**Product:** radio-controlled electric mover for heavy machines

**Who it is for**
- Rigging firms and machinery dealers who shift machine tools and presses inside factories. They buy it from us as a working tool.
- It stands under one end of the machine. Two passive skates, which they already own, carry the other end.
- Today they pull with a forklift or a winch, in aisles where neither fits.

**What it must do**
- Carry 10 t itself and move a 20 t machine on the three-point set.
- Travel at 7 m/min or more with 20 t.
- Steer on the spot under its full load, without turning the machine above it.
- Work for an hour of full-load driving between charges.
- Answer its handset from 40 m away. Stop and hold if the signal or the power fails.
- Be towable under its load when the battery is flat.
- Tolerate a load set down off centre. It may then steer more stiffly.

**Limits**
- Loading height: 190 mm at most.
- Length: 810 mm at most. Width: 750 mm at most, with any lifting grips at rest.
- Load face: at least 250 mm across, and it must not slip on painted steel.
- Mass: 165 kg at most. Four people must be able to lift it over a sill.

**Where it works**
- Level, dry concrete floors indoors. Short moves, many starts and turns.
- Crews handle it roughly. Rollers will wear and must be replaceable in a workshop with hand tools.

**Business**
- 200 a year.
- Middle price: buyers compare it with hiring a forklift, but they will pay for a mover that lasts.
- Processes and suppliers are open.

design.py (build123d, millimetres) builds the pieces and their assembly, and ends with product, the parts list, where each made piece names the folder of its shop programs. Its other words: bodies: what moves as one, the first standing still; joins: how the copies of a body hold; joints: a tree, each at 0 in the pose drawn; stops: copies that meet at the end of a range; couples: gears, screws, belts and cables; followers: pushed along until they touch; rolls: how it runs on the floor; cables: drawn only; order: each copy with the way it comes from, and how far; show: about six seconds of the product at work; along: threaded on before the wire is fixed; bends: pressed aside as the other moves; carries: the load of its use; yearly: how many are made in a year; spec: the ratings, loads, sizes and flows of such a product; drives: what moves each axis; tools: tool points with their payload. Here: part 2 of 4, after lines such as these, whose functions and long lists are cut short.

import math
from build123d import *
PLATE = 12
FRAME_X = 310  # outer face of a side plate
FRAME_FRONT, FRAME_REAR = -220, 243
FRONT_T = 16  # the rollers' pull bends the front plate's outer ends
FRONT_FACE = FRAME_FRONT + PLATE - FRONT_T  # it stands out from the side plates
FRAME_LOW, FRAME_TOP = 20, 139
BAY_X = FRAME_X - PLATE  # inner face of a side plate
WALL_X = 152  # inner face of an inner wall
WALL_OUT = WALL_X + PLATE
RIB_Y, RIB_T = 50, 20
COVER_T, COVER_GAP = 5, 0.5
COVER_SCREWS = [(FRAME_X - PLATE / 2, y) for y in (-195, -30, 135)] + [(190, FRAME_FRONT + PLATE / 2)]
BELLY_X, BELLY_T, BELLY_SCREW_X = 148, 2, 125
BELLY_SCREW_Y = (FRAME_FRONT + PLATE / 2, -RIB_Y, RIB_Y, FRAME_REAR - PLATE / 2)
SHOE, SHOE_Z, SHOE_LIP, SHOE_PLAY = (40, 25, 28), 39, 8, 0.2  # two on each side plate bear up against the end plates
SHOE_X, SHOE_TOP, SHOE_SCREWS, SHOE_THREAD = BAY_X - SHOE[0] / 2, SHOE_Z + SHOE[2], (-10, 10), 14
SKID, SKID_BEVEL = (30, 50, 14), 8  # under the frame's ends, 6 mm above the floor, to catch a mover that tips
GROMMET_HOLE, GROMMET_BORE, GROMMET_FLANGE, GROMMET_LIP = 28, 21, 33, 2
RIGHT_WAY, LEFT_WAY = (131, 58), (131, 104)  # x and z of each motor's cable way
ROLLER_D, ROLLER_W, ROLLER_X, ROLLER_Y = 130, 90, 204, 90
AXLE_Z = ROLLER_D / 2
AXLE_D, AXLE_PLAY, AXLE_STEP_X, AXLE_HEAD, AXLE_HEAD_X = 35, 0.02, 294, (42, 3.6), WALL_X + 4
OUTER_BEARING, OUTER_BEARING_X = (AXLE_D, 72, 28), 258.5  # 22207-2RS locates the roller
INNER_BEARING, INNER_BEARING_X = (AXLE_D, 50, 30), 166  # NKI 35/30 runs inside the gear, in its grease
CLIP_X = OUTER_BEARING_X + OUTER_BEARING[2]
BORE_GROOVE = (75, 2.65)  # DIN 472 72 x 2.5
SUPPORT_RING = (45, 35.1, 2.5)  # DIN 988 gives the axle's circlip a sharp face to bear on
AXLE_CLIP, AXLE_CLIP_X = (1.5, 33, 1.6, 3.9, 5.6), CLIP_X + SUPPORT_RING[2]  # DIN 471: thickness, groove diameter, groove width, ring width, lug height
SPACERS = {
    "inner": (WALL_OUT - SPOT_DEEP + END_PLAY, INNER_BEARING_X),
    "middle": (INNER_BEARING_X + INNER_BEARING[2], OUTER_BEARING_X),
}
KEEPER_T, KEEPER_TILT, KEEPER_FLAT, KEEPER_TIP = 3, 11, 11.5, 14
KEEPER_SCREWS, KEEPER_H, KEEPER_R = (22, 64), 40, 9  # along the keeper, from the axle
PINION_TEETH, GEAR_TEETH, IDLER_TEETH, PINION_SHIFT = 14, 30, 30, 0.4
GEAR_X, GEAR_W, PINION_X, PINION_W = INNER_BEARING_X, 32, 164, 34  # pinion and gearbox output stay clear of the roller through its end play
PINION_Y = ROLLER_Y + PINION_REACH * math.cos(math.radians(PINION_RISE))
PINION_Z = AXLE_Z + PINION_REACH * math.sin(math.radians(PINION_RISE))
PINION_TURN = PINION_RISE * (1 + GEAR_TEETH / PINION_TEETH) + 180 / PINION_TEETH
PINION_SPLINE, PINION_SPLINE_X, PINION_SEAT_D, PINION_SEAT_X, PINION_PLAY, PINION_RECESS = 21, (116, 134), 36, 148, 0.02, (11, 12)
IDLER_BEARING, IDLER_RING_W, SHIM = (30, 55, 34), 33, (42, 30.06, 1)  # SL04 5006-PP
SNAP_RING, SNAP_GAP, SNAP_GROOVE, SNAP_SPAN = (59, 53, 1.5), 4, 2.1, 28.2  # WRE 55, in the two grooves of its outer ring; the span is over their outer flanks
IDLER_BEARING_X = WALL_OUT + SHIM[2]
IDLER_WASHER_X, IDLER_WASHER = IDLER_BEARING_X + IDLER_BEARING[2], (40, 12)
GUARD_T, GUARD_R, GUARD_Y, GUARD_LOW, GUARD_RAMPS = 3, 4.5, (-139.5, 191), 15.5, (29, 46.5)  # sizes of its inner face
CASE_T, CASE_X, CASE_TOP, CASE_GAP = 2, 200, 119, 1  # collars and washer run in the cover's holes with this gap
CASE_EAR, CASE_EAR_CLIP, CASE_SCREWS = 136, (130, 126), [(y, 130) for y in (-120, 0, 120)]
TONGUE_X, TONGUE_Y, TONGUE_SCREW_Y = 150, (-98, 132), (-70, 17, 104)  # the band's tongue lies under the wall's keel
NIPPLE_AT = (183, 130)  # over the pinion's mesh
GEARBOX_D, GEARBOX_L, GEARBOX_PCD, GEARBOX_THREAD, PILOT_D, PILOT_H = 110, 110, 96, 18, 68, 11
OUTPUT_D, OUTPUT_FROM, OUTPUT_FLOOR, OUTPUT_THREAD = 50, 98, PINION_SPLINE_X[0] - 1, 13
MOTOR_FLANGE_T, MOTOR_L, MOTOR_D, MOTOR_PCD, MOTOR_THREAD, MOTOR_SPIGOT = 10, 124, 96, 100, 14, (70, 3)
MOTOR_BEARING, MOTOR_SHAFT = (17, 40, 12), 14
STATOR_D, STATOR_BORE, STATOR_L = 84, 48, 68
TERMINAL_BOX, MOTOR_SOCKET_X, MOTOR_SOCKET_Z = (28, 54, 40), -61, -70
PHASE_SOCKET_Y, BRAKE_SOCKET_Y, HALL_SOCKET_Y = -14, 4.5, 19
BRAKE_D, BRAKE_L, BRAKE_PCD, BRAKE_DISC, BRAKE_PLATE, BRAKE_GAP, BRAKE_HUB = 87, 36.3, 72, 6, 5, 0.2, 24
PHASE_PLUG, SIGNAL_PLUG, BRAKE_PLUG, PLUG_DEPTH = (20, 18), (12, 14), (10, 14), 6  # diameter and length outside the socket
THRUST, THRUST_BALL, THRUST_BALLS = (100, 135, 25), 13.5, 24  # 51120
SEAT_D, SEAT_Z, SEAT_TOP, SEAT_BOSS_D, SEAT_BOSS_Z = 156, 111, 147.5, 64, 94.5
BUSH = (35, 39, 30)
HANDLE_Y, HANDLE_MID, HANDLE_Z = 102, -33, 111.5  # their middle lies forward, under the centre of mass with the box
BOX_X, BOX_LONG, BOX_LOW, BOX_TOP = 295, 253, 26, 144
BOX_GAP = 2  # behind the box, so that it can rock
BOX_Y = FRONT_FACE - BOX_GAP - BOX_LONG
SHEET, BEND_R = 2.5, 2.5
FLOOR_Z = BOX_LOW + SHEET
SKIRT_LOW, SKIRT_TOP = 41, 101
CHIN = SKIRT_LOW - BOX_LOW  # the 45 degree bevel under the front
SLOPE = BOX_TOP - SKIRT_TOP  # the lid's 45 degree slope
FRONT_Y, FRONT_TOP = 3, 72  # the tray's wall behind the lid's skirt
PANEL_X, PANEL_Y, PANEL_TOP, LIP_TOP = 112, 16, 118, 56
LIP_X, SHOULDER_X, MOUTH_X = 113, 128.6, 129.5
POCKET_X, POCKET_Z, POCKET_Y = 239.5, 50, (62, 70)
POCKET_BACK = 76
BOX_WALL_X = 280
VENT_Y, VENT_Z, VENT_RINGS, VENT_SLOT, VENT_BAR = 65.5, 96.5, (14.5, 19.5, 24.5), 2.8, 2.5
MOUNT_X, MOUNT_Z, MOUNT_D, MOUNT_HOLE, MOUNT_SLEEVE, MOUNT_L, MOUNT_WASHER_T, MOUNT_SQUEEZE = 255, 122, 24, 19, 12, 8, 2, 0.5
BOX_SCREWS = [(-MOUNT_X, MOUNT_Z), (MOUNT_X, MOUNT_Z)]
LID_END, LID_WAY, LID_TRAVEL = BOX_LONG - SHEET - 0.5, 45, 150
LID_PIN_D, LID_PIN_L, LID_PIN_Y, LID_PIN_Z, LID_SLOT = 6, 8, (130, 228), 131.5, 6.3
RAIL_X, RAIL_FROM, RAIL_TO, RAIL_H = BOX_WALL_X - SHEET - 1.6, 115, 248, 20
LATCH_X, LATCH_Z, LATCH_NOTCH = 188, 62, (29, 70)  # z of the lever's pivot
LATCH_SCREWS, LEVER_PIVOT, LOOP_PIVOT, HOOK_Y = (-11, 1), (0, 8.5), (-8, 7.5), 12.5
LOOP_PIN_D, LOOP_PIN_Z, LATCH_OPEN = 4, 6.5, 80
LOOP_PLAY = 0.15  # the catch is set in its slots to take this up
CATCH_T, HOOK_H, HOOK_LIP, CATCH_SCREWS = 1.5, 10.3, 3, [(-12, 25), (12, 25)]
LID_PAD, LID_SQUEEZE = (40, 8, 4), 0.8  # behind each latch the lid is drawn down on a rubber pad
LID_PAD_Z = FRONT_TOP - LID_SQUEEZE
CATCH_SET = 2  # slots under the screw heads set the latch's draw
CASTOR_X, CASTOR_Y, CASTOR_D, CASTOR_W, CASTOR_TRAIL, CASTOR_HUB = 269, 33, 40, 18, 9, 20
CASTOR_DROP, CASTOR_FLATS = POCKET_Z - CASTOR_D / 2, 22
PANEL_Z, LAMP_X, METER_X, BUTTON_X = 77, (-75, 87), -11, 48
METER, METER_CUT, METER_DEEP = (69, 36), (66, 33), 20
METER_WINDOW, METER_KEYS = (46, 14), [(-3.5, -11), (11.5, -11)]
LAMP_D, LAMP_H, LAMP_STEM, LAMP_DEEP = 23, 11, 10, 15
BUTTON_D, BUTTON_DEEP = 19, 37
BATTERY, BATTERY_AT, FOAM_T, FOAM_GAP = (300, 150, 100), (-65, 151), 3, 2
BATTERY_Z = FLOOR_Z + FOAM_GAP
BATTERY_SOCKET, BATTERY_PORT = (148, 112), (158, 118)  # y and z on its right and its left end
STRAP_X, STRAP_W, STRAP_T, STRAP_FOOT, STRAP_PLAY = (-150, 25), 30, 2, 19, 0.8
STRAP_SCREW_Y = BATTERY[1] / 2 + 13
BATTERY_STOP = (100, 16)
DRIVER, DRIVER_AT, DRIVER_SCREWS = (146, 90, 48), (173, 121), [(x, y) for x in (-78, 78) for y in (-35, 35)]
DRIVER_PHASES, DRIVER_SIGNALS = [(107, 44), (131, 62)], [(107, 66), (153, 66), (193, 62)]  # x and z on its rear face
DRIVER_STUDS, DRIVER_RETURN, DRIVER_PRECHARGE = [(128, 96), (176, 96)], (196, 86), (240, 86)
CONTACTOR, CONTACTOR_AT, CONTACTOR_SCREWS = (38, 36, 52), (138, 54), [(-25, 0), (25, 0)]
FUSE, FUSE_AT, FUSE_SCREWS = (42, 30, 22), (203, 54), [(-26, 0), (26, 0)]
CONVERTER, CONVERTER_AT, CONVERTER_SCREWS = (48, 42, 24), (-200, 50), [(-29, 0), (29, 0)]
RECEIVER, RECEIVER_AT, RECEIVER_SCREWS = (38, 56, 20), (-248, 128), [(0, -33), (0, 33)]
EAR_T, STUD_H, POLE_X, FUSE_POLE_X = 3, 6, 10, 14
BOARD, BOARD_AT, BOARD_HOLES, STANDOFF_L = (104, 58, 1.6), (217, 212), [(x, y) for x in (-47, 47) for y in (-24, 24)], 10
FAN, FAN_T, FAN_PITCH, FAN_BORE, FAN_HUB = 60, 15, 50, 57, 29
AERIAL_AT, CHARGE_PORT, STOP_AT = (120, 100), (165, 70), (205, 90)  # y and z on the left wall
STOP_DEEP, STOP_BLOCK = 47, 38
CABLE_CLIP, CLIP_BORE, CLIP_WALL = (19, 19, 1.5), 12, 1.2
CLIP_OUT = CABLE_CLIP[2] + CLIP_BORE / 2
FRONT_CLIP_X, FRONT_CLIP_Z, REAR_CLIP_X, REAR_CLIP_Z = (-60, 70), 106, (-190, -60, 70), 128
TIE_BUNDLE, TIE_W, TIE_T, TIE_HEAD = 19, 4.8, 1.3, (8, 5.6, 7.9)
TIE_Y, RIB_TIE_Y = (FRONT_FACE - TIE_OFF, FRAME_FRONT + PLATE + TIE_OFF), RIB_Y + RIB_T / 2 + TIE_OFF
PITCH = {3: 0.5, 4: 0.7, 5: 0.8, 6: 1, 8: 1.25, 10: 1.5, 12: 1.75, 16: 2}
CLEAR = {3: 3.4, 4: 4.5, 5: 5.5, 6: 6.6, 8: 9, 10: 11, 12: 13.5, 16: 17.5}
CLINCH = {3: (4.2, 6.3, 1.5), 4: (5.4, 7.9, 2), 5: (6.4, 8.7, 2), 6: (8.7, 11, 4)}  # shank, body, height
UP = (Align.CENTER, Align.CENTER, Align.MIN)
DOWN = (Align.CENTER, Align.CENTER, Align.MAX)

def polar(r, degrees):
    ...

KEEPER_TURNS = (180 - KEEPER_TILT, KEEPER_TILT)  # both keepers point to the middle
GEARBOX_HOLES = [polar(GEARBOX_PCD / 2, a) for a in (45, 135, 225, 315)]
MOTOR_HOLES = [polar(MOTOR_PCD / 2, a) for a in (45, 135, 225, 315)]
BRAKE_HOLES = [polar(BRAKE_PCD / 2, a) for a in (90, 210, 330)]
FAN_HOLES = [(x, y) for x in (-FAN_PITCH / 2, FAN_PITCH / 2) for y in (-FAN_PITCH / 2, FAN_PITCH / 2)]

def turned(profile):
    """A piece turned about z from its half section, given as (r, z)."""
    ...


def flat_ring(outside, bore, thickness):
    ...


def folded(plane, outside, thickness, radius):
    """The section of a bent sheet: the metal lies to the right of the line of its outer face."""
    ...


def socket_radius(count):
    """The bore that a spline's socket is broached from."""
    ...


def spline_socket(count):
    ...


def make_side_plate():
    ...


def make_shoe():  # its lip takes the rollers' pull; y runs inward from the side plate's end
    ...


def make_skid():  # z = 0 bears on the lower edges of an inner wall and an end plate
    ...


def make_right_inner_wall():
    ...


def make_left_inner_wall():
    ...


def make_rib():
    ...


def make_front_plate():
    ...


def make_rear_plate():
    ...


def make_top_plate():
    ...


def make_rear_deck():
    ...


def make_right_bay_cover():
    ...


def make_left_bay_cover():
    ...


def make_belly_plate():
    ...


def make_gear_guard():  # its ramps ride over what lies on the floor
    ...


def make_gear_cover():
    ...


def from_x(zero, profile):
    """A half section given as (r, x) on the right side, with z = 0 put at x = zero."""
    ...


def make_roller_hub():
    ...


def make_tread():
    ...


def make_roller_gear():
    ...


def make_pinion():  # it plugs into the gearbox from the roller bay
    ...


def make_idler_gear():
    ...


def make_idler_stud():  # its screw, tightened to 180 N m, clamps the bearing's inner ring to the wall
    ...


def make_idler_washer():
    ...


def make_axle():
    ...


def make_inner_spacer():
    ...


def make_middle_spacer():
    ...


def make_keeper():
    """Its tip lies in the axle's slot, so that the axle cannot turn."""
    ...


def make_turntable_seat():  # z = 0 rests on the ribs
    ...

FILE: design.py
def make_lid():
    back = PANEL_Y + SHEET + 0.5  # the cut-out passes behind the panel and its cheeks
    run = math.sqrt(2)
    mouth = [(MOUTH_X, -5), (MOUTH_X, FRONT_Y * run), (MOUTH_X + FRONT_Y - back, back * run)]
    with BuildPart() as lid:
        extrude(folded(Plane.YZ, [(0, SKIRT_LOW), (0, SKIRT_TOP), (SLOPE, BOX_TOP), (LID_END, BOX_TOP)], SHEET, BEND_R), amount=BOX_X, both=True)
        with BuildSketch(Plane((0, 0, SKIRT_TOP), x_dir=(1, 0, 0), z_dir=(0, -1, 1))):
            Polygon(*mouth, *[(-x, y) for x, y in reversed(mouth)], align=None)
        extrude(amount=2 * SHEET, both=True, mode=Mode.SUBTRACT)
        with BuildSketch(Plane.XZ):
            Rectangle(2 * MOUTH_X, 2 * SKIRT_TOP)
            with Locations((-LATCH_X, 0), (LATCH_X, 0)):
                RectangleRounded(LATCH_NOTCH[0], 2 * LATCH_NOTCH[1], 2)  # each latch stands through the skirt
            with Locations((-BOX_X, 0), (BOX_X, 0)):
                Rectangle(2 * (BOX_X - POCKET_X), 2 * POCKET_Z)
            with Locations(*[(s * LATCH_X + x, LATCH_Z + z) for s in (-1, 1) for x, z in CATCH_SCREWS]):
                Circle(CLINCH[3][0] / 2)
        extrude(amount=-2 * SHEET, mode=Mode.SUBTRACT)
    return lid.part


def make_lid_rail():  # its slots hook over the pins on a box wall
    with BuildPart() as rail:
        with BuildSketch() as outline:
            with Locations((RAIL_FROM, BOX_TOP - SHEET)):
                Rectangle(RAIL_TO - RAIL_FROM, RAIL_H, align=(Align.MIN, Align.MAX))
            with Locations(*[(y + polar(RAIL_H / 2, -LID_WAY)[0], LID_PIN_Z + polar(RAIL_H / 2, -LID_WAY)[1]) for y in LID_PIN_Y]):
                SlotOverall(RAIL_H + LID_SLOT + 1, LID_SLOT, rotation=-LID_WAY, mode=Mode.SUBTRACT)
            fillet(outline.vertices().group_by(Axis.Y)[0], 1.5)
        extrude(amount=SHEET)
    return rail.part


def lid_tab(thickness):
    with BuildPart() as tab:
        Box(*LID_PAD[:2], thickness, align=(Align.CENTER, Align.MIN, Align.MIN))
    return tab.part


def make_lid_seat():  # stands out from the skirt, over the tray's wall
    return lid_tab(SHEET)


def make_lid_pad():
    return lid_tab(LID_PAD[2])


def vent():
    with BuildSketch() as slots:
        for r in reversed(VENT_RINGS):
            Circle(r + VENT_SLOT / 2)
            Circle(r - VENT_SLOT / 2, mode=Mode.SUBTRACT)
        Rectangle(FAN, VENT_BAR, mode=Mode.SUBTRACT)
        Rectangle(VENT_BAR, FAN, mode=Mode.SUBTRACT)
    return slots.sketch


def pocket_inside():
    """The corners of a castor pocket's inner face: at the shelf, then at the floor."""
    shift = SHEET * math.tan(math.atan2(POCKET_Z - BOX_LOW, POCKET_Y[1] - POCKET_Y[0]) / 2)
    return (POCKET_Y[0] + shift, POCKET_Z + SHEET), (POCKET_Y[1] + shift, FLOOR_Z)


def box_wall(holes):
    """Stands on the tray's floor and carries the lid."""
    rear, top, eaves = BOX_LONG - SHEET, BOX_TOP - SHEET, SKIRT_TOP - SHEET * math.sqrt(2) - 0.3
    shelf, foot = pocket_inside()
    with BuildPart() as wall:
        with BuildSketch() as outline:
            Polygon((FRONT_Y, shelf[1]), shelf, foot, (rear, FLOOR_Z), (rear, top), (top - eaves, top), (FRONT_Y, eaves + FRONT_Y), align=None)
            fillet(outline.vertices().group_by(Axis.Y)[0], BEND_R + 0.5)
            fillet(outline.vertices().group_by(Axis.Y)[-1].sort_by(Axis.X)[0], BEND_R + 0.5)
            with Locations((VENT_Y, VENT_Z)):
                add(vent(), mode=Mode.SUBTRACT)
            for at, d in holes:
                with Locations(at):
                    Circle(d / 2, mode=Mode.SUBTRACT)
        extrude(amount=SHEET)
    return wall.part


def make_right_box_wall():
    return box_wall([])


def make_left_box_wall():  # takes the aerial, the charge socket and the emergency stop
    return box_wall([(AERIAL_AT, 12.2), (CHARGE_PORT, 20.2), (STOP_AT, 22.3)])


def make_pocket_wall():
    shelf, foot = pocket_inside()
    with BuildPart() as wall:
        with BuildSketch():
            Polygon((FRONT_Y, SKIRT_LOW), (FRONT_Y + CHIN, BOX_LOW), (POCKET_BACK, BOX_LOW), (POCKET_BACK, FLOOR_Z + 3), (shelf[0] + 3, shelf[1]), (FRONT_Y, shelf[1]), align=None)
        extrude(amount=SHEET)
    return wall.part


def make_gusset():
    """Closes the bevel under a cheek."""
    lean = SHEET / math.sqrt(3)
    long, rise = (SHOULDER_X - LIP_X - lean) * math.sqrt(2), CHIN - lean
    with BuildPart() as gusset:
        with BuildSketch():
            Polygon((0, 0), (rise / math.sqrt(2), -rise * math.sqrt(1.5)), (long + rise / math.sqrt(2), -rise * math.sqrt(1.5)), (long, 0), align=None)
        extrude(amount=SHEET)
    return gusset.part


def make_battery_strap():
    y, top = BATTERY[1] / 2 + STRAP_PLAY, BATTERY[2] + 2 * FOAM_GAP
    right = [(y + STRAP_T + STRAP_FOOT, 0), (y, 0), (y, top)]
    with BuildPart() as strap:
        extrude(folded(Plane.YZ, right + [(-a, b) for a, b in reversed(right)], STRAP_T, STRAP_T), amount=STRAP_W / 2, both=True)
        with Locations((0, -STRAP_SCREW_Y), (0, STRAP_SCREW_Y)):
            Hole(CLEAR[5] / 2)
    return strap.part


def make_battery_stop():
    with BuildPart() as stop:
        with BuildSketch() as outline:
            Rectangle(*BATTERY_STOP, align=(Align.CENTER, Align.MIN))
            fillet(outline.vertices().group_by(Axis.Y)[-1], 5)
        extrude(amount=SHEET)
    return stop.part


def make_battery_pad():
    with BuildPart() as pad:
        with BuildSketch():
            RectangleRounded(STRAP_W, BATTERY[1] - 10, 3)
        extrude(amount=FOAM_T)
    return pad.part


def make_control_board():
    with BuildPart() as board:
        with BuildSketch():
            RectangleRounded(BOARD[0], BOARD[1], 3)
            with Locations(*BOARD_HOLES):
                Circle(3.2 / 2, mode=Mode.SUBTRACT)
        extrude(amount=BOARD[2])
    return board.part


# ---------------------------------------------------------------- standard parts


def socket_screw(length, d, head, key, socket):
    """A shank under the given head, as (r, z) from the bearing face up, with a hexagon socket."""
    tip = 0.6 * PITCH[d]
    with BuildPart() as screw:
        add(turned([(0, -length), (d / 2 - tip, -length), (d / 2, tip - length), *head, (0, head[-1][1])]))
        with BuildSketch(Plane.XY.offset(head[-1][1])):
            RegularPolygon(key / 2, 6, major_radius=False)
        extrude(amount=-socket, mode=Mode.SUBTRACT)
    return screw.part


def make_cap_screw(d, length):  # ISO 4762
    head, key = {4: (7, 3), 5: (8.5, 4), 6: (10, 5), 8: (13, 6), 12: (18, 10), 16: (24, 14)}[d]
    return socket_screw(length, d, [(d / 2, 0), (head / 2, 0), (head / 2, 0.9 * d), (head / 2 - 0.1 * d, d)], key, 0.55 * d)


def make_countersunk_screw(d, length):  # ISO 10642
    return socket_screw(length, d, [(d / 2, -0.62 * d), (1.12 * d, 0)], 0.625 * d, 0.45 * d)


def make_button_screw(d, length):  # ISO 7380
    return socket_screw(length, d, [(d / 2, 0), (0.95 * d, 0), (0.95 * d, 0.08 * d), (0.72 * d, 0.36 * d), (0.38 * d, 0.55 * d)], 0.6 * d, 0.33 * d)


def make_pan_screw(length):  # ISO 7045 M3
    with BuildPart() as screw:
        add(turned([(0, -length), (1.15, -length), (1.5, 0.35 - length), (1.5, 0), (2.8, 0), (2.8, 1.1), (2.3, 2), (1.6, 2.4), (0, 2.4)]))
        with BuildSketch(Plane.XY.offset(2.4)):
            Rectangle(3, 0.7)
            Rectangle(0.7, 3)
        extrude(amount=-1.4, mode=Mode.SUBTRACT)
    return screw.part


def hexagon_nut(d, flats, height, collar=0):
    with BuildPart() as nut:
        with BuildSketch():
            RegularPolygon(flats / 2, 6, major_radius=False)
        extrude(amount=height)
        if collar:
            Cylinder(0.47 * flats, height + collar, align=UP)
        Hole(d / 2)
    return nut.part


def make_lock_nut():  # ISO 10511 M4
    return hexagon_nut(4, 7, 3.2, 1.8)


def make_grease_nipple():  # DIN 71412 A, M6
    with BuildPart() as nipple:
        add(turned([(1.25, -5.5), (2.4, -5.5), (3, -4.9), (3, 3), (2.45, 4.4), (2.45, 5.8), (3.25, 6.8), (3.25, 7.9), (1.6, 10.5), (0, 10.5), (0, 3), (1.25, 3)]))
        add(hexagon_nut(4, 7, 3))
    return nipple.part


def make_clinch_nut(d):
    shank, body, height = CLINCH[d]
    return turned([(d / 2, -0.9), (shank / 2, -0.9), (shank / 2, 0), (body / 2, 0), (body / 2, height), (d / 2, height)])


def make_weld_stud():  # ISO 13918 PT, M4 x 20
    return turned([(0, 0), (2.75, 0), (2.75, 1), (1.75, 1), (1.75, 2), (2, 2), (2, 19.6), (1.6, 20), (0, 20)])


def make_lid_pin():  # ISO 13918 UT
    r = LID_PIN_D / 2
    return turned([(0, 0), (r + 0.75, 0), (r + 0.75, 1), (r, 1), (r, LID_PIN_L - 0.4), (r - 0.4, LID_PIN_L), (0, LID_PIN_L)])


def make_axle_circlip():  # DIN 471 35 x 1.5
    thickness, groove, _, width, lug = AXLE_CLIP
    with BuildPart() as ring:
        with BuildSketch():
            with Locations((0, 0.2 * width)):
                Circle(groove / 2 + 0.8 * width)
            with Locations((0, -groove / 2)):
                Rectangle(13, 2 * lug)
            Circle(groove / 2 + lug, mode=Mode.INTERSECT)
            Circle(groove / 2, mode=Mode.SUBTRACT)
            Rectangle(4.2, AXLE_D, align=(Align.CENTER, Align.MAX), mode=Mode.SUBTRACT)
            with Locations(*[(x, 0.4 - (groove + lug) / 2) for x in (-4.3, 4.3)]):
                Circle(1, mode=Mode.SUBTRACT)
        extrude(amount=thickness)
    return ring.part


def make_bore_circlip():  # DIN 472 72 x 2.5
    r = BORE_GROOVE[0] / 2
    with BuildPart() as ring:
        with BuildSketch():
            Circle(r)
            with Locations((0, -1.3)):
                Circle(r - 5.1, mode=Mode.SUBTRACT)
            with Locations((0, -r)):
                Rectangle(22, 17)
            Circle(r, mode=Mode.INTERSECT)
            Rectangle(9.6, 2 * r, align=(Align.CENTER, Align.MAX), mode=Mode.SUBTRACT)
            with Locations((-7.8, 5.5 - r), (7.8, 5.5 - r)):
                Circle(1.5, mode=Mode.SUBTRACT)
        extrude(amount=2.5)
    return ring.part


def make_inner_ring(size):
    bore, outside, width = size
    return flat_ring(bore + 0.32 * (outside - bore), bore, width)


def make_outer_ring(size):
    """With the rolling elements and their cage or seals, which lie below its faces."""
    bore, outside, width = size
    gap, rim = (bore + 0.32 * (outside - bore)) / 2 + 0.2, (outside - 0.27 * (outside - bore)) / 2
    half = [(gap, 0.5), (rim, 0.5), (rim, 0), (outside / 2 - 0.3, 0), (outside / 2, 0.3)]
    return turned(half + [(r, width - z) for r, z in reversed(half)])


def make_idler_outer_ring():
    with BuildPart() as ring:
        add(make_outer_ring((*IDLER_BEARING[:2], IDLER_RING_W)))
        with Locations((0, 0, (IDLER_RING_W - SNAP_SPAN) / 2), (0, 0, (IDLER_RING_W + SNAP_SPAN) / 2 - SNAP_GROOVE)):
            add(flat_ring(*SNAP_RING[:2], SNAP_GROOVE), mode=Mode.SUBTRACT)
    return ring.part


def make_snap_ring():  # WRE 55
    with BuildPart() as ring:
        add(flat_ring(*SNAP_RING))
        Box(SNAP_RING[0], SNAP_GAP, SNAP_RING[2], align=(Align.MIN, Align.CENTER, Align.MIN), mode=Mode.SUBTRACT)
    return ring.part


def thrust_washer(bore):
    with BuildPart() as washer:
        Cylinder(THRUST[1] / 2, (THRUST[2] - 0.55 * THRUST_BALL) / 2, align=UP)
        Hole(bore / 2)
        fillet(washer.edges().filter_by(GeomType.CIRCLE).group_by(Axis.Z)[0], 1)
        with Locations((0, 0, THRUST[2] / 2 + 0.02 * THRUST_BALL - 0.02)):
            Torus((THRUST[0] + THRUST[1]) / 4, 0.52 * THRUST_BALL, mode=Mode.SUBTRACT)
    return washer.part


def make_thrust_housing_washer():
    return thrust_washer(THRUST[0] + 2)


def make_thrust_shaft_washer():
    return thrust_washer(THRUST[0])


def make_thrust_balls():
    track = (THRUST[0] + THRUST[1]) / 4
    with BuildPart() as balls:
        Cylinder(track + 0.58 * THRUST_BALL, 0.35 * THRUST_BALL)  # the cage
        Hole(track - 0.58 * THRUST_BALL)
        with PolarLocations(track, THRUST_BALLS):
            Sphere(THRUST_BALL / 2)
    return balls.part


def make_king_bush():
    bore, outside, long = BUSH[0] / 2, BUSH[1] / 2, BUSH[2]
    half = [(bore, 0.4), (bore + 0.4, 0), (outside - 0.4, 0), (outside, 1)]
    return turned(half + [(r, long - z) for r, z in reversed(half)])


def make_grommet(panel):
    bore, hole, flange = GROMMET_BORE / 2, GROMMET_HOLE / 2, GROMMET_FLANGE / 2
    half = [(bore, 1 - GROMMET_LIP), (bore + 1, -GROMMET_LIP), (flange - 1, -GROMMET_LIP), (flange, 1 - GROMMET_LIP), (flange, 0), (hole, 0)]
    return turned(half + [(r, panel - z) for r, z in reversed(half)])


def make_mount_rubber():  # z = 0 bears on the front plate
    bore, groove, flange, top = MOUNT_SLEEVE / 2, MOUNT_HOLE / 2, MOUNT_D / 2, MOUNT_L + MOUNT_SQUEEZE
    return turned([(bore, 0), (flange, 0), (flange, BOX_GAP), (groove, BOX_GAP), (groove, BOX_GAP + SHEET), (flange, BOX_GAP + SHEET), (flange, top - 1), (flange - 1, top), (bore, top)])


def make_cable_tie():
    with BuildPart() as tie:
        Cylinder(TIE_BUNDLE / 2 + TIE_T, TIE_W)
        with Locations((0, TIE_BUNDLE / 2)):
            Box(*TIE_HEAD, align=(Align.CENTER, Align.MIN, Align.CENTER))
        Hole(TIE_BUNDLE / 2)
    return tie.part


def make_cable_clip():  # the leads run along x
    with BuildPart() as clip:
        with BuildSketch():
            RectangleRounded(*CABLE_CLIP[:2], 2)
        extrude(amount=CABLE_CLIP[2])
        with BuildSketch(Plane.YZ):
            with Locations((0, CLIP_OUT)):
                Circle(CLIP_BORE / 2 + CLIP_WALL)
                Circle(CLIP_BORE / 2, mode=Mode.SUBTRACT)
                Rectangle(CLIP_BORE, 1, align=(Align.MIN, Align.CENTER), rotation=45, mode=Mode.SUBTRACT)  # the leads are pushed in here
        extrude(amount=CABLE_CLIP[0] / 4, both=True)
    return clip.part


# ---------------------------------------------------------------- gear motor: z = 0 bears on the inner wall


def make_gearbox_case():
    r, pilot, recess, floor = GEARBOX_D / 2, PILOT_D / 2 - 0.02, MOTOR_SPIGOT[0] / 2 + 0.02, MOTOR_SPIGOT[1] + 0.5 - GEARBOX_L
    output, inside = OUTPUT_D / 2 + 0.05, OUTPUT_FROM - WALL_X - 0.1
    with BuildPart() as case:
        add(turned([
            (output, PILOT_H), (pilot - 1, PILOT_H), (pilot, PILOT_H - 1), (pilot, 0), (r - 0.5, 0), (r, -0.5), (r, -GEARBOX_L),
            (recess + 0.5, -GEARBOX_L), (recess, 0.5 - GEARBOX_L), (recess, floor), (12.05, floor), (12.05, inside), (output, inside),
        ]))
        with Locations(*GEARBOX_HOLES):
            Cylinder(10 / 2, GEARBOX_THREAD, align=DOWN, mode=Mode.SUBTRACT)
        with Locations(*[(x, y, -GEARBOX_L) for x, y in MOTOR_HOLES]):
            Cylinder(5 / 2, MOTOR_THREAD, align=UP, mode=Mode.SUBTRACT)
    return case.part


def make_gearbox_output():
    r, seat = OUTPUT_D / 2, PINION_SEAT_D / 2
    with BuildPart() as sleeve:
        add(turned(from_x(WALL_X, [
            (0, OUTPUT_FROM), (r, OUTPUT_FROM), (r, PINION_X), (seat + 0.5, PINION_X), (seat, PINION_X - 0.5),
            (seat, PINION_SPLINE_X[1] + 2), (socket_radius(PINION_SPLINE), PINION_SPLINE_X[1]), (0, PINION_SPLINE_X[1]),
        ])))
        with BuildSketch(Plane.XY.offset(OUTPUT_FLOOR - WALL_X)):
            add(spline_socket(PINION_SPLINE))
        extrude(amount=PINION_X - OUTPUT_FLOOR, mode=Mode.SUBTRACT)
        with Locations((0, 0, OUTPUT_FLOOR - WALL_X)):
            Cylinder(6 / 2, OUTPUT_THREAD, align=DOWN, mode=Mode.SUBTRACT)
    return sleeve.part


def shaft_key(low, high):
    """The 5 mm key on +y of the motor's shaft, or the room for it."""
    with BuildPart() as key:
        with Locations((0, 0, low)):
            Box(5, MOTOR_SHAFT / 2 + 2, high - low, align=(Align.CENTER, Align.MIN, Align.MIN))
    return key.part


def make_gearbox_input():  # z = 0 is the motor's face
    start, end = MOTOR_SPIGOT[1] + 0.5, OUTPUT_FROM - WALL_X + GEARBOX_L - 0.2
    with BuildPart() as sleeve:
        with Locations((0, 0, start)):
            Cylinder(12, end - start, align=UP)
        Cylinder(MOTOR_SHAFT / 2, 25, align=UP, mode=Mode.SUBTRACT)
        add(shaft_key(0, 25), mode=Mode.SUBTRACT)
    return sleeve.part


def make_motor_case():  # z = 0 is its face
    shield, bearing, spigot, high = MOTOR_BEARING[2] + 3, MOTOR_BEARING[1] / 2, MOTOR_SPIGOT[0] / 2, MOTOR_SPIGOT[1]
    half = [(10, high), (10, -3), (bearing, -3), (bearing, -shield), (STATOR_D / 2, -shield)]
    with BuildPart() as case:
        with BuildSketch():
            Circle(MOTOR_D / 2)
            with PolarLocations(MOTOR_D / 2, 24):
                Rectangle(6, 6, mode=Mode.SUBTRACT)  # cooling fins
        extrude(amount=-MOTOR_L)
        with Locations((0, 0, -MOTOR_L)):
            Cylinder(MOTOR_D / 2, shield, align=UP)
        with Locations(*MOTOR_HOLES):
            Cylinder(5.5, MOTOR_L, align=DOWN, mode=Mode.SUBTRACT)  # room for the screws and their key
        add(turned([(0, -MOTOR_FLANGE_T), (GEARBOX_D / 2, -MOTOR_FLANGE_T), (GEARBOX_D / 2, 0), (spigot, 0), (spigot, high - 0.5), (spigot - 0.5, high), (0, high)]))
        with Locations(*MOTOR_HOLES):
            Hole(CLEAR[5] / 2)
        with Locations((MOTOR_SOCKET_X + 3, 0, MOTOR_SOCKET_Z)):
            Box(*TERMINAL_BOX, align=UP)
        add(turned([(0, high), *half, *[(r, -MOTOR_L - z) for r, z in reversed(half)], (0, -MOTOR_L - high)]), mode=Mode.SUBTRACT)
        for y, (d, _) in ((PHASE_SOCKET_Y, PHASE_PLUG), (BRAKE_SOCKET_Y, BRAKE_PLUG), (HALL_SOCKET_Y, SIGNAL_PLUG)):
            with Locations(Location((MOTOR_SOCKET_X, y, MOTOR_SOCKET_Z), (180, 0, 0))):
                add(plug_nose(d), mode=Mode.SUBTRACT)
        with Locations(*[Location((x, -y, -MOTOR_L), (180, 0, 0)) for x, y in BRAKE_HOLES]):
            Hole(4 / 2, 11)
    return case.part


def make_motor_stator():
    """Laminations and end windings, about their middle."""
    half = [(STATOR_BORE / 2, STATOR_L / 2), (STATOR_BORE / 2 + 3, STATOR_L / 2), (STATOR_BORE / 2 + 5, STATOR_L / 2 + 9), (STATOR_D / 2 - 7, STATOR_L / 2 + 9), (STATOR_D / 2 - 5, STATOR_L / 2), (STATOR_D / 2, STATOR_L / 2)]
    return turned(half + [(r, -z) for r, z in reversed(half)])


def make_motor_rotor():
    shield, r, journal, magnet = MOTOR_BEARING[2] + 3, MOTOR_SHAFT / 2, MOTOR_BEARING[0] / 2, STATOR_BORE / 2 - 0.7
    half = [(r, 0), (journal, 0), (journal, -shield), (11, -shield), (11, (STATOR_L - MOTOR_L) / 2), (magnet, (STATOR_L - MOTOR_L) / 2)]
    with BuildPart() as rotor:
        add(turned([(0, 24), (r, 24), *half, *[(a, -MOTOR_L - z) for a, z in reversed(half)], (r, -MOTOR_L - 20), (0, -MOTOR_L - 20)]))
        add(shaft_key(6, 22))
        add(shaft_key(-MOTOR_L - 17, -MOTOR_L - 2))
    return rotor.part


def make_hall_board():
    with BuildPart() as board:
        Cylinder(34, 1.6, align=UP)
        Hole(22)
        with PolarLocations(25, 3, angular_range=180):
            Box(2, 4, 10, align=UP)  # the three sensors
    return board.part


def brake_bars(d, low, high):
    with BuildPart() as bars:
        with Locations(*[(x, y, low) for x, y in BRAKE_HOLES]):
            Cylinder(d / 2, high - low, align=UP)
    return bars.part


def make_brake_body():
    low = BRAKE_DISC + BRAKE_PLATE + BRAKE_GAP
    with BuildPart() as body:
        add(turned([(BRAKE_HUB / 2 + 0.5, low), (BRAKE_D / 2, low), (BRAKE_D / 2, BRAKE_L - 1), (BRAKE_D / 2 - 1, BRAKE_L), (26, BRAKE_L), (26, BRAKE_L - 1), (BRAKE_HUB / 2 + 0.5, BRAKE_L - 1)]))
        add(brake_bars(8, 0, low + 1))
        add(brake_bars(4.3, 0, BRAKE_L), mode=Mode.SUBTRACT)
    return body.part


def make_brake_plate():
    with BuildPart() as plate:
        with Locations((0, 0, BRAKE_DISC)):
            add(flat_ring(BRAKE_D - 1, BRAKE_HUB + 1, BRAKE_PLATE))
        add(brake_bars(8.4, 0, BRAKE_L), mode=Mode.SUBTRACT)
    return plate.part


def make_brake_rotor():
    with BuildPart() as rotor:
        Cylinder(BRAKE_PCD / 2 - 5, BRAKE_DISC, align=UP)
        Cylinder(BRAKE_HUB / 2, 18, align=UP)
        Hole(MOTOR_SHAFT / 2)
        add(shaft_key(0, 18), mode=Mode.SUBTRACT)
    return rotor.part


def plug_nose(d):
    """The keyed end of a round plug, or the socket for it."""
    with BuildPart() as nose:
        Cylinder(d / 2 - 2, PLUG_DEPTH, align=DOWN)
        Box(d / 2 - 1, 2, PLUG_DEPTH, align=(Align.MIN, Align.CENTER, Align.MAX))
    return nose.part


def make_round_plug(size):
    d, long = size
    with BuildPart() as plug:
        add(turned([(0, 0), (d / 2, 0), (d / 2, long / 2), (d / 2 - 1.5, long / 2), (d / 2 - 2.5, long), (0, long)]))
        add(plug_nose(d))
    return plug.part


# ---------------------------------------------------------------- fittings of the box


def make_castor_head():  # z = 0 bears on the pocket's shelf
    with BuildPart() as head:
        add(turned([(0, 9), (2.4, 9), (3, 8.4), (3, 0), (4, 0), (4, -4.9), (6, -4.9), (6, -6.4), (0, -6.4)]))
        with BuildSketch():
            RegularPolygon(CASTOR_FLATS / 2, 6, major_radius=False)
        extrude(amount=-3)
    return head.part


def make_castor_fork():
    axle, top, sheet = -CASTOR_DROP, -3.2, 1.5
    with BuildPart() as fork:
        with BuildSketch(Plane.YZ) as leg:
            Polygon((-CASTOR_TRAIL - 6, top), (-CASTOR_TRAIL - 6, axle - 6), (3 - CASTOR_TRAIL, axle - 6), (12, top - 12), (12, top), align=None)
            fillet(leg.vertices().group_by(Axis.Y)[0], 5)
        extrude(amount=CASTOR_HUB / 2 + sheet, both=True)
        fillet(fork.edges().filter_by(Axis.Y).group_by(Axis.Z)[-1], 2.5)
        with Locations((0, 0, top - sheet)):
            Box(CASTOR_HUB, CASTOR_D, POCKET_Z, align=DOWN, mode=Mode.SUBTRACT)
        Hole(4.1)
        with Locations(Location((0, -CASTOR_TRAIL, axle), (0, 90, 0))):
            rivet = [(0, CASTOR_HUB / 2 + sheet + 2), (2.5, CASTOR_HUB / 2 + sheet + 1.8), (4, CASTOR_HUB / 2 + sheet + 0.6), (4, CASTOR_HUB / 2 + sheet), (2.5, CASTOR_HUB / 2 + sheet)]
            add(turned(rivet + [(r, -z) for r, z in reversed(rivet)]))
        with BuildSketch(Plane.YZ.offset(CASTOR_HUB / 2 + sheet)):
            with Locations((-CASTOR_TRAIL, axle)):
                RegularPolygon(1.5, 6, major_radius=False)  # the axle screw's socket
        extrude(amount=2, mode=Mode.SUBTRACT)
    return fork.part


def make_castor_tyre():
    with BuildPart() as tyre:
        Cylinder(CASTOR_D / 2, CASTOR_W)
        fillet(tyre.edges().filter_by(GeomType.CIRCLE), 5.5)
        Hole(11.5)
    return tyre.part


def make_castor_hub():
    half = [(2.6, CASTOR_HUB / 2 - 0.2), (5, CASTOR_HUB / 2 - 0.2), (5, CASTOR_W / 2 - 1), (11.5, CASTOR_W / 2 - 0.5)]
    return turned(half + [(r, -z) for r, z in reversed(half)])


def across_latch(at):
    return Location((0, *at), (0, 90, 0))


def make_latch_base():  # y runs up the skirt from the lever's pivot, z out of it
    with BuildPart() as base:
        with BuildSketch(Plane.YZ):
            with Locations(LEVER_PIVOT):
                Circle(3.3)
            Rectangle(6.6, LEVER_PIVOT[1], align=(Align.CENTER, Align.MIN))
        extrude(amount=8.5, both=True)
        Box(14.6, 10, 20, align=UP, mode=Mode.SUBTRACT)
        with Locations((0, -5, 0)):
            Box(17, 22, FRONT_Y, align=DOWN)
        with Locations(*[(0, y, 0) for y in LATCH_SCREWS]):
            Hole(3 / 2)
        with Locations(across_latch(LEVER_PIVOT)):
            Cylinder(1.5, 20)
    return base.part


def make_latch_lever():
    with BuildPart() as lever:
        with BuildSketch(Plane.YZ):
            Polygon((5.5, 13.5), (-15.5, 13.5), (-15.5, 12.3), (-13, 4), (-8, 2.5), (2, 4.5), (5.5, 8), align=None)
        extrude(amount=10, both=True)
        Box(17.6, 40, 12.3, align=UP, mode=Mode.SUBTRACT)
        with BuildSketch(Plane.XY.offset(12.8)):  # the finger tab is set out by a joggle
            with Locations((0, -23.5)):
                RectangleRounded(27, 17, 2)
        extrude(amount=1.4)
        with Locations(across_latch(LEVER_PIVOT), across_latch(LOOP_PIVOT)):
            Cylinder(1.55, 30, mode=Mode.SUBTRACT)
    return lever.part


def make_latch_loop():  # its cross pin lies in the catch's hook
    end = HOOK_Y + LOOP_PIN_D + 0.8
    with BuildPart() as loop:
        with BuildSketch(Plane.YZ):
            Polygon((-11, 5), (HOOK_Y, CATCH_T + 0.2), (end, CATCH_T + 0.2), (end, 12.5), (end - 1, 13.5), (2, 13.5), (-11, 10), align=None)
        extrude(amount=12, both=True)
        with Locations((0, HOOK_Y, 0)):
            Box(20.6, 40, 20, align=(Align.CENTER, Align.MAX, Align.MIN), mode=Mode.SUBTRACT)
        Box(20.6, 40, 12, align=UP, mode=Mode.SUBTRACT)
        for at, pin in ((LOOP_PIVOT, 3), ((HOOK_Y + LOOP_PLAY + LOOP_PIN_D / 2, LOOP_PIN_Z), LOOP_PIN_D)):
            rivet = [(0, 13), (1.4, 12.8), (2.2, 12), (pin / 2, 12)]
            with Locations(across_latch(at)):
                add(turned(rivet + [(r, -z) for r, z in reversed(rivet)]))
    return loop.part


def make_latch_catch():
    with BuildPart() as catch:
        with BuildSketch():
            with Locations((0, CATCH_SCREWS[0][1])):
                RectangleRounded(33, 14, 5)
            with Locations((0, HOOK_Y - CATCH_T)):
                Rectangle(16, 10, align=(Align.CENTER, Align.MIN))
            with Locations(*CATCH_SCREWS):
                SlotOverall(CLEAR[3] + CATCH_SET, CLEAR[3], rotation=90, mode=Mode.SUBTRACT)
        extrude(amount=CATCH_T)
        with Locations((0, HOOK_Y, 0)):
            Box(16, CATCH_T, HOOK_H, align=(Align.CENTER, Align.MAX, Align.MIN))
        with Locations((0, HOOK_Y, HOOK_H)):
            Box(16, HOOK_LIP, CATCH_T, align=(Align.CENTER, Align.MIN, Align.MAX))  # the lip keeps the loop in until the lever is up
    return catch.part

# ---------------------------------------------------------------- panel parts: z = 0 is the outer face of their wall, for the fan the inner face


def make_lamp_body():
    r = LAMP_D / 2
    return turned([(0, -LAMP_DEEP), (LAMP_STEM / 2 - 0.6, -LAMP_DEEP), (LAMP_STEM / 2, 0.6 - LAMP_DEEP), (LAMP_STEM / 2, 0), (r, 0), (r, LAMP_H - 3), (r - 1.2, LAMP_H), (r - 2.5, LAMP_H), (r - 2.5, LAMP_H - 3), (0, LAMP_H - 3)])


def make_lamp_lens():
    with BuildPart() as lens:
        with Locations((0, 0, LAMP_H - 3)):
            Cylinder(LAMP_D / 2 - 2.5, 4.2, align=UP)
        fillet(lens.edges().sort_by(Axis.Z)[-1], 1.2)
    return lens.part


def make_meter_case():
    with BuildPart() as case:
        with BuildSketch():
            RectangleRounded(*METER, 2)
        extrude(amount=2)
        Box(METER_CUT[0] - 0.2, METER_CUT[1] - 0.2, METER_DEEP, align=DOWN)
        edge = METER_CUT[0] / 2
        for s in (-1, 1):  # spring clips
            with BuildSketch(Plane.XZ):
                Polygon((s * (edge - 1), -SHEET), (s * (edge + 0.5), -SHEET), (s * (edge - 1), -SHEET - 9), align=None)
            extrude(amount=5, both=True)
        add(make_meter_window(), mode=Mode.SUBTRACT)
        with Locations(*METER_KEYS):
            add(make_meter_key(), mode=Mode.SUBTRACT)
    return case.part


def make_meter_window():
    with BuildPart() as window:
        with Locations((-1, 1.5, 0)):
            Box(*METER_WINDOW, 2, align=UP)
            Box(METER_WINDOW[0] + 3, METER_WINDOW[1] + 1, 1, align=UP)  # its rim lies behind the bezel
    return window.part


def make_meter_key():
    return turned([(0, 0), (4.2, 0), (4.2, 1), (3.3, 1), (3.3, 2.2), (2.6, 2.6), (0, 2.6)])


def make_button_body():
    r = BUTTON_D / 2
    with BuildPart() as body:
        add(turned([(0, 7 - BUTTON_DEEP), (r - 1, 7 - BUTTON_DEEP), (r - 1, -16), (r, -16), (r, 0), (11, 0), (11, 2.5), (9.5, 4), (7.6, 4), (7.6, -1.1), (0, -1.1)]))
        with Locations((0, 0, -BUTTON_DEEP)), GridLocations(9.5, 0, 2, 1):
            Box(0.5, 2.8, 7, align=UP)
    return body.part


def make_button_plunger():
    return turned([(0, 1.5), (7.5, 1.5), (7.5, 4), (7.2, 4.3), (0, 4.3)])


def make_stop_body():
    return turned([(0, -13), (11, -13), (11, 0), (14.75, 0), (14.75, 10), (13.75, 11), (9.15, 11), (9.15, 5), (0, 5)])


def make_stop_head():
    with BuildPart() as head:
        with Locations((0, 0, 20)):
            Cylinder(15, 19, align=UP)
        fillet(head.edges().sort_by(Axis.Z)[-1], 9.5)
        with Locations((0, 0, 10.2)):
            Cylinder(9, 10, align=UP)
    return head.part


def make_stop_contacts():
    with BuildPart() as contacts:
        with Locations((0, 0, -13)):
            Box(29.5, 29.5, 6, align=DOWN)
        with Locations((0, 0, -STOP_DEEP)), GridLocations(10, 0, 2, 1):
            Box(9.7, STOP_BLOCK, STOP_DEEP - 19, align=UP)
    return contacts.part


def make_charge_socket():  # GX20, put in from behind
    with BuildPart() as socket:
        add(turned([(0, -11), (10, -11), (10, -5), (12, -5), (12, -SHEET), (10, -SHEET), (10, 10.5), (8.5, 10.5), (8.5, -1.5), (0, -1.5)]))
        with Locations((0, 0, -16)), PolarLocations(5.5, 4, start_angle=45):
            Cylinder(1.25, 24.5, align=UP)
    return socket.part


def make_aerial():
    return turned([(0, -14), (6, -14), (6, 0), (16, 0), (16, 6), (13, 10), (0, 11)])


def make_fan_frame():
    with BuildPart() as frame:
        with BuildSketch():
            RectangleRounded(FAN, FAN, 4)
            Circle(FAN_BORE / 2, mode=Mode.SUBTRACT)
            with Locations(*FAN_HOLES):
                Circle(4.3 / 2, mode=Mode.SUBTRACT)
        extrude(amount=FAN_T)
        with BuildSketch():
            Circle(FAN_HUB / 2)
            with PolarLocations(FAN_BORE / 4, 4):
                Rectangle(FAN_BORE / 2 + 1, 2.5)
        extrude(amount=2.4)
        with Locations(*[(x, y, 1.2) for x, y in FAN_HOLES]):
            Cylinder(3, 1.2, align=DOWN, mode=Mode.SUBTRACT)
    return frame.part


def make_fan_rotor():
    with BuildPart() as rotor:
        with Locations((0, 0, 2.8)):
            Cylinder(FAN_HUB / 2, FAN_T - 3.3, align=UP)
        with Locations((0, 0, FAN_T / 2 + 1.1)), PolarLocations((FAN_HUB + FAN_BORE) / 4 - 1.8, 7):
            Box((FAN_BORE - FAN_HUB) / 2, 13, 1, rotation=(45, 0, 0))
    return rotor.part


# ---------------------------------------------------------------- units on the floor of the box


def unit(size, screws, poles=()):
    """A case on a base with an ear for each screw, and with its terminal studs on top."""
    reach = [max(size[k], 2 * max(abs(at[k]) for at in screws) + 10) for k in (0, 1)]
    with BuildPart() as case:
        with BuildSketch():
            RectangleRounded(*reach, 3)
            with Locations(*screws):
                Circle(CLEAR[4] / 2, mode=Mode.SUBTRACT)
        extrude(amount=EAR_T)
        with BuildSketch():
            RectangleRounded(size[0], size[1], 3)
        extrude(amount=size[2])
        chamfer(case.edges().group_by(Axis.Z)[-1], 1)
        for x, y in poles:
            with Locations((x, y, size[2])):
                add(hexagon_nut(3, 10, STUD_H - 2))
                Cylinder(3, STUD_H, align=UP)
    return case.part


def make_driver():
    at_x, at_y = DRIVER_AT
    with BuildPart() as driver:
        add(unit(DRIVER, DRIVER_SCREWS, [(x - at_x, y - at_y) for x, y in DRIVER_STUDS]))
        with Locations((0, 14, DRIVER[2])), GridLocations(0, 7, 1, 7):
            Box(DRIVER[0], 4, 5, align=DOWN, mode=Mode.SUBTRACT)  # fins, along the fan's stream
        for places, (d, _) in ((DRIVER_PHASES, PHASE_PLUG), (DRIVER_SIGNALS, SIGNAL_PLUG)):
            with Locations(*[Location((x - at_x, DRIVER[1] / 2, z - FLOOR_Z), (-90, 0, 0)) for x, z in places]):
                add(plug_nose(d), mode=Mode.SUBTRACT)
    return driver.part


def make_contactor():
    return unit(CONTACTOR, CONTACTOR_SCREWS, [(-POLE_X, 0), (POLE_X, 0)])


def make_fuse_holder():
    return unit(FUSE, FUSE_SCREWS, [(-FUSE_POLE_X, 0), (FUSE_POLE_X, 0)])


def make_converter():
    with BuildPart() as converter:
        add(unit(CONVERTER, CONVERTER_SCREWS))
        with Locations((0, -12, CONVERTER[2])), GridLocations(6, 0, 7, 1):
            Box(3, 18, 4, align=DOWN, mode=Mode.SUBTRACT)
    return converter.part


def make_receiver():
    with BuildPart() as receiver:
        add(unit(RECEIVER, RECEIVER_SCREWS))
        with Locations((0, AERIAL_AT[0] - RECEIVER_AT[1], RECEIVER[2])):
            Cylinder(3.2, STUD_H, align=UP)  # SMA socket
    return receiver.part


def make_battery():
    socket = (BATTERY[0] / 2, BATTERY_SOCKET[0] - BATTERY_AT[1], BATTERY_SOCKET[1] - BATTERY_Z)
    with BuildPart() as battery:
        Box(*BATTERY, align=UP)
        fillet(battery.edges().filter_by(Axis.X), 4)
        with Locations(socket):
            Box(28, 37, 17)
        with Locations(Location((socket[0] + 14, *socket[1:]), (0, 90, 0))):
            Box(11, 31, 12, align=DOWN, mode=Mode.SUBTRACT)
        with Locations(Location((-BATTERY[0] / 2, BATTERY_PORT[0] - BATTERY_AT[1], BATTERY_PORT[1] - BATTERY_Z), (0, -90, 0))):
            add(plug_nose(SIGNAL_PLUG[0]), mode=Mode.SUBTRACT)
    return battery.part


def make_battery_plug():
    with BuildPart() as plug:
        Box(11.04, 31, 12, align=DOWN)
        Box(17, 37, 30, align=UP)
        fillet(plug.edges().filter_by(Axis.Z).group_by(Axis.Z)[-1], 2)
    return plug.part


# ---------------------------------------------------------------- places

TO_RIGHT = Plane.YZ.location  # x, y, z of a piece lie along y, z, x
TO_LEFT = Rot(0, 0, 180) * TO_RIGHT
TO_FRONT = Plane.XZ.location
TO_REAR = Rot(-90, 0, 0)
FLIP = Rot(180, 0, 0)
SIDES = (Location(), Rot(0, 0, 180))  # right, left
BOX = Pos(0, BOX_Y, 0)
# Rollers 1 and 3 mesh with the pinions, 2 and 4 follow the idlers.
ROLLERS = [side * Pos(0, y, AXLE_Z) * TO_RIGHT for side in SIDES for y in (ROLLER_Y, -ROLLER_Y)]
AXLES = [roller * Rot(0, 0, turn) for roller, turn in zip(ROLLERS, KEEPER_TURNS * 2)]
IDLERS = [side * Pos(0, 0, AXLE_Z) * TO_RIGHT for side in SIDES]
PINIONS = [side * Pos(0, PINION_Y, PINION_Z) * TO_RIGHT * Rot(0, 0, PINION_TURN) for side in SIDES]
GEARBOXES = [side * Pos(WALL_X, PINION_Y, PINION_Z) * TO_RIGHT for side in SIDES]
MOTORS = [gearbox * Pos(0, 0, -GEARBOX_L) for gearbox in GEARBOXES]
BRAKES = [motor * Pos(0, 0, -MOTOR_L) * FLIP for motor in MOTORS]
SHOES = [Pos(s * SHOE_X, y, SHOE_Z) * Rot(0, 0, turn) for s in (1, -1) for y, turn in ((FRAME_FRONT, 0), (FRAME_REAR, 180))]
SKIDS = [Pos(s * (WALL_X + SKID[0] / 2), y, FRAME_LOW) for y in (FRAME_FRONT + SKID[1] / 2, FRAME_REAR - SKID[1] / 2) for s in (1, -1)]
HANDLES = [Pos(0, HANDLE_MID, 0) * side * Pos(FRAME_X, y, HANDLE_Z) * TO_RIGHT for side in SIDES for y in (-HANDLE_Y, HANDLE_Y)]
CASTORS = [BOX * Pos(s * CASTOR_X, CASTOR_Y, POCKET_Z) for s in (1, -1)]
CASTOR_WHEELS = [castor * Pos(0, -CASTOR_TRAIL, -CASTOR_DROP) * TO_RIGHT for castor in CASTORS]
LATCHES = [BOX * Pos(s * LATCH_X, 0, LATCH_Z) * TO_FRONT for s in (1, -1)]
MOUNTS = [Pos(x, FRONT_FACE, z) * TO_FRONT for x, z in BOX_SCREWS]
LID_PINS = [BOX * Pos(s * (BOX_WALL_X - SHEET), y, LID_PIN_Z) * Rot(0, -90 * s, 0) for s in (1, -1) for y in LID_PIN_Y]
FAN_AT = BOX * Pos(BOX_WALL_X - SHEET, VENT_Y, VENT_Z) * TO_LEFT
MOTOR_BEARING_Z = (-3 - MOTOR_BEARING[2], 3 - MOTOR_L)
LID_PADS = [BOX * Pos(s * LATCH_X, SHEET, LID_PAD_Z) for s in (1, -1)]


def up(z):
    return Pos(0, 0, z)


def on_panel(x):
    return BOX * Pos(x, PANEL_Y, PANEL_Z) * TO_FRONT


def on_left_wall(at):
    return BOX * Pos(-BOX_WALL_X, *at) * TO_LEFT


def on_floor(at, z=FLOOR_Z):
    return BOX * Pos(*at, z)


def gusset_place(s):
    corner, inward = Vector(s * LIP_X, PANEL_Y + SHEET + CHIN, BOX_LOW), Vector(s, 1, 1).normalized()
    return BOX * Plane(corner + inward * (SHEET * (s < 0)), x_dir=(s, -1, 0), z_dir=inward * s).location


def copies(piece, places):
    return [place * piece for place in places]


if __name__ == "__main__":
    belly_screws = [Pos(s * BELLY_SCREW_X, y, FRAME_LOW - BELLY_T) * FLIP for y in BELLY_SCREW_Y for s in (-1, 1)]
    guard_screws = [side * Pos(WALL_X + PLATE / 2, y, GUARD_LOW - GUARD_T) * FLIP for side in SIDES for y in TONGUE_SCREW_Y]
    case_screws = [side * Pos(WALL_OUT + CASE_T, y, z) * TO_RIGHT for side in SIDES for y, z in CASE_SCREWS]
    driver_rear = DRIVER_AT[1] + DRIVER[1] / 2
    battery_left, battery_right = BATTERY_AT[0] - BATTERY[0] / 2, BATTERY_AT[0] + BATTERY[0] / 2
    phase_plugs = [motor * Pos(MOTOR_SOCKET_X, PHASE_SOCKET_Y, MOTOR_SOCKET_Z) * FLIP for motor in MOTORS] + [BOX * Pos(x, driver_rear, z) * TO_REAR for x, z in DRIVER_PHASES]
    signal_plugs = [motor * Pos(MOTOR_SOCKET_X, HALL_SOCKET_Y, MOTOR_SOCKET_Z) * FLIP for motor in MOTORS] + [BOX * Pos(x, driver_rear, z) * TO_REAR for x, z in DRIVER_SIGNALS]
    signal_plugs.append(BOX * Pos(battery_left, *BATTERY_PORT) * Rot(0, -90, 0))
    behind = up(-SHEET) * FLIP
    ties = [(TIE_Y[0], *RIGHT_WAY), (TIE_Y[0], *LEFT_WAY), (RIB_TIE_Y, -RIGHT_WAY[0], RIGHT_WAY[1]), (TIE_Y[1], *LEFT_WAY)]
    cable_clips = [BOX * Pos(x, PANEL_Y + SHEET, FRONT_CLIP_Z) * TO_REAR for x in FRONT_CLIP_X] + [BOX * Pos(x, BOX_LONG - SHEET, REAR_CLIP_Z) * TO_FRONT for x in REAR_CLIP_X]
    assembly = Compound(children=[
        *copies(make_side_plate(), [Pos(x, 0, 0) * TO_RIGHT for x in (BAY_X, -FRAME_X)]),  # Side plate
        *copies(make_shoe(), SHOES),  # Shoe
        *copies(make_cap_screw(6, 40), [shoe * Pos(x, PLATE / 2) * FLIP for shoe in SHOES for x in SHOE_SCREWS]),  # Shoe screw
        Pos(WALL_X, 0, 0) * TO_RIGHT * make_right_inner_wall(),  # Right inner wall-1
        Pos(-WALL_OUT, 0, 0) * TO_RIGHT * make_left_inner_wall(),  # Left inner wall-1
        *copies(make_rib(), [Pos(0, y + RIB_T / 2, 0) * TO_FRONT for y in (-RIB_Y, RIB_Y)]),  # Rib
        Pos(0, FRAME_FRONT + PLATE, 0) * TO_FRONT * make_front_plate(),  # Front plate-1
        Pos(0, FRAME_REAR, 0) * TO_FRONT * make_rear_plate(),  # Rear plate-1
        up(FRAME_TOP) * make_top_plate(),  # Top plate-1
        Pos(0, 0, 0) * make_rear_deck(),  # Rear deck-1
        *copies(make_skid(), SKIDS),  # Skid
        up(SEAT_Z) * make_turntable_seat(),  # Turntable seat-1
        up(FRAME_TOP) * make_right_bay_cover(),  # Right bay cover-1
        up(FRAME_TOP) * make_left_bay_cover(),  # Left bay cover-1
        *copies(make_countersunk_screw(4, 12), [Pos(s * x, y, FRAME_TOP + COVER_T) for s in (1, -1) for x, y in COVER_SCREWS]),  # Cover screw
        up(FRAME_LOW - BELLY_T) * make_belly_plate(),  # Belly plate-1
        *copies(make_button_screw(5, 10), belly_screws),  # Belly screw
        *copies(make_gear_guard(), SIDES),  # Gear guard
        *copies(make_gear_cover(), SIDES),  # Gear cover
        *copies(make_countersunk_screw(4, 12), guard_screws),  # Guard screw
        *copies(make_button_screw(5, 10), case_screws),  # Case screw
        *copies(make_clinch_nut(6), [side * Pos(*NIPPLE_AT, CASE_TOP) * FLIP for side in SIDES]),  # Nipple nut
        *copies(make_grease_nipple(), [side * Pos(*NIPPLE_AT, CASE_TOP + CASE_T) for side in SIDES]),  # Grease nipple
        *copies(make_grommet(FRONT_T), [Pos(x, FRAME_FRONT + PLATE, z) * TO_FRONT for x, z in (RIGHT_WAY, LEFT_WAY)]),  # Front grommet
        *copies(make_grommet(RIB_T), [side * Pos(RIGHT_WAY[0], RIB_T / 2 - RIB_Y, RIGHT_WAY[1]) * TO_FRONT for side in SIDES]),  # Rib grommet
        *copies(make_cable_tie(), [Pos(x, y, z) * TO_FRONT for y, x, z in ties]),  # Cable tie

        *copies(make_roller_hub(), [roller * up(ROLLER_X) for roller in ROLLERS]),  # Roller hub
        *copies(make_tread(), [roller * up(ROLLER_X) for roller in ROLLERS]),  # Tread
        *copies(make_roller_gear(), [roller * up(GEAR_X) for roller in ROLLERS]),  # Roller gear
        *copies(make_inner_ring(INNER_BEARING), [roller * up(INNER_BEARING_X) for roller in ROLLERS]),  # Floating bearing inner ring
        *copies(make_outer_ring(INNER_BEARING), [roller * up(INNER_BEARING_X) for roller in ROLLERS]),  # Floating bearing outer ring
        *copies(make_inner_ring(OUTER_BEARING), [roller * up(OUTER_BEARING_X) for roller in ROLLERS]),  # Locating bearing inner ring
        *copies(make_outer_ring(OUTER_BEARING), [roller * up(OUTER_BEARING_X) for roller in ROLLERS]),  # Locating bearing outer ring
        *copies(make_bore_circlip(), [roller * up(CLIP_X) for roller in ROLLERS]),  # Bore circlip
        *copies(make_inner_spacer(), [roller * up(SPACERS["inner"][0]) for roller in ROLLERS]),  # Inner spacer
        *copies(make_middle_spacer(), [roller * up(SPACERS["middle"][0]) for roller in ROLLERS]),  # Middle spacer
        *copies(make_axle(), [axle * up(AXLE_HEAD_X) for axle in AXLES]),  # Axle
        *copies(flat_ring(*SUPPORT_RING), [roller * up(CLIP_X) for roller in ROLLERS]),  # Support ring
        *copies(make_axle_circlip(), [roller * up(AXLE_CLIP_X) for roller in ROLLERS]),  # Axle circlip
        *copies(make_keeper(), [axle * up(FRAME_X) for axle in AXLES]),  # Keeper
        *copies(make_cap_screw(6, 12), [axle * Pos(r, 0, FRAME_X + KEEPER_T) for axle in AXLES for r in KEEPER_SCREWS]),  # Keeper screw

        *copies(make_idler_gear(), [idler * up(GEAR_X) * Rot(0, 0, 180 / IDLER_TEETH) for idler in IDLERS]),  # Idler gear
        *copies(make_idler_stud(), [idler * up(WALL_X) for idler in IDLERS]),  # Idler stud
        *copies(flat_ring(*SHIM), [idler * up(WALL_OUT) for idler in IDLERS]),  # Idler shim
        *copies(make_inner_ring(IDLER_BEARING), [idler * up(IDLER_BEARING_X) for idler in IDLERS]),  # Idler bearing inner ring
        *copies(make_idler_outer_ring(), [idler * up(GEAR_X + (GEAR_W - IDLER_RING_W) / 2) for idler in IDLERS]),  # Idler bearing outer ring
        *copies(make_snap_ring(), [idler * up(GEAR_X + GEAR_W / 2 + z) for idler in IDLERS for z in (-SNAP_SPAN / 2, SNAP_SPAN / 2 - SNAP_RING[2])]),  # Idler snap ring
        *copies(make_idler_washer(), [idler * up(IDLER_WASHER_X) for idler in IDLERS]),  # Idler washer
        *copies(make_cap_screw(16, 35), [idler * up(IDLER_WASHER_X + IDLER_WASHER[1]) for idler in IDLERS]),  # Idler screw

        *copies(make_pinion(), [pinion * up(PINION_X) for pinion in PINIONS]),  # Pinion
        *copies(make_cap_screw(6, 80), [pinion * up(PINION_X + PINION_W - PINION_RECESS[1]) for pinion in PINIONS]),  # Pinion screw
        *copies(make_countersunk_screw(10, 25), [gearbox * Pos(x, y, PLATE) for gearbox in GEARBOXES for x, y in GEARBOX_HOLES]),  # Gearbox screw
        *copies(make_gearbox_output(), [pinion * up(WALL_X) for pinion in PINIONS]),  # Gearbox output
        *copies(make_gearbox_case(), GEARBOXES),  # Gearbox case
        *copies(make_gearbox_input(), MOTORS),  # Gearbox input
        *copies(make_motor_case(), MOTORS),  # Motor case
        *copies(make_motor_stator(), [motor * up(-MOTOR_L / 2) for motor in MOTORS]),  # Motor stator
        *copies(make_motor_rotor(), MOTORS),  # Motor rotor
        *copies(make_inner_ring(MOTOR_BEARING), [motor * up(z) for motor in MOTORS for z in MOTOR_BEARING_Z]),  # Motor bearing inner ring
        *copies(make_outer_ring(MOTOR_BEARING), [motor * up(z) for motor in MOTORS for z in MOTOR_BEARING_Z]),  # Motor bearing outer ring
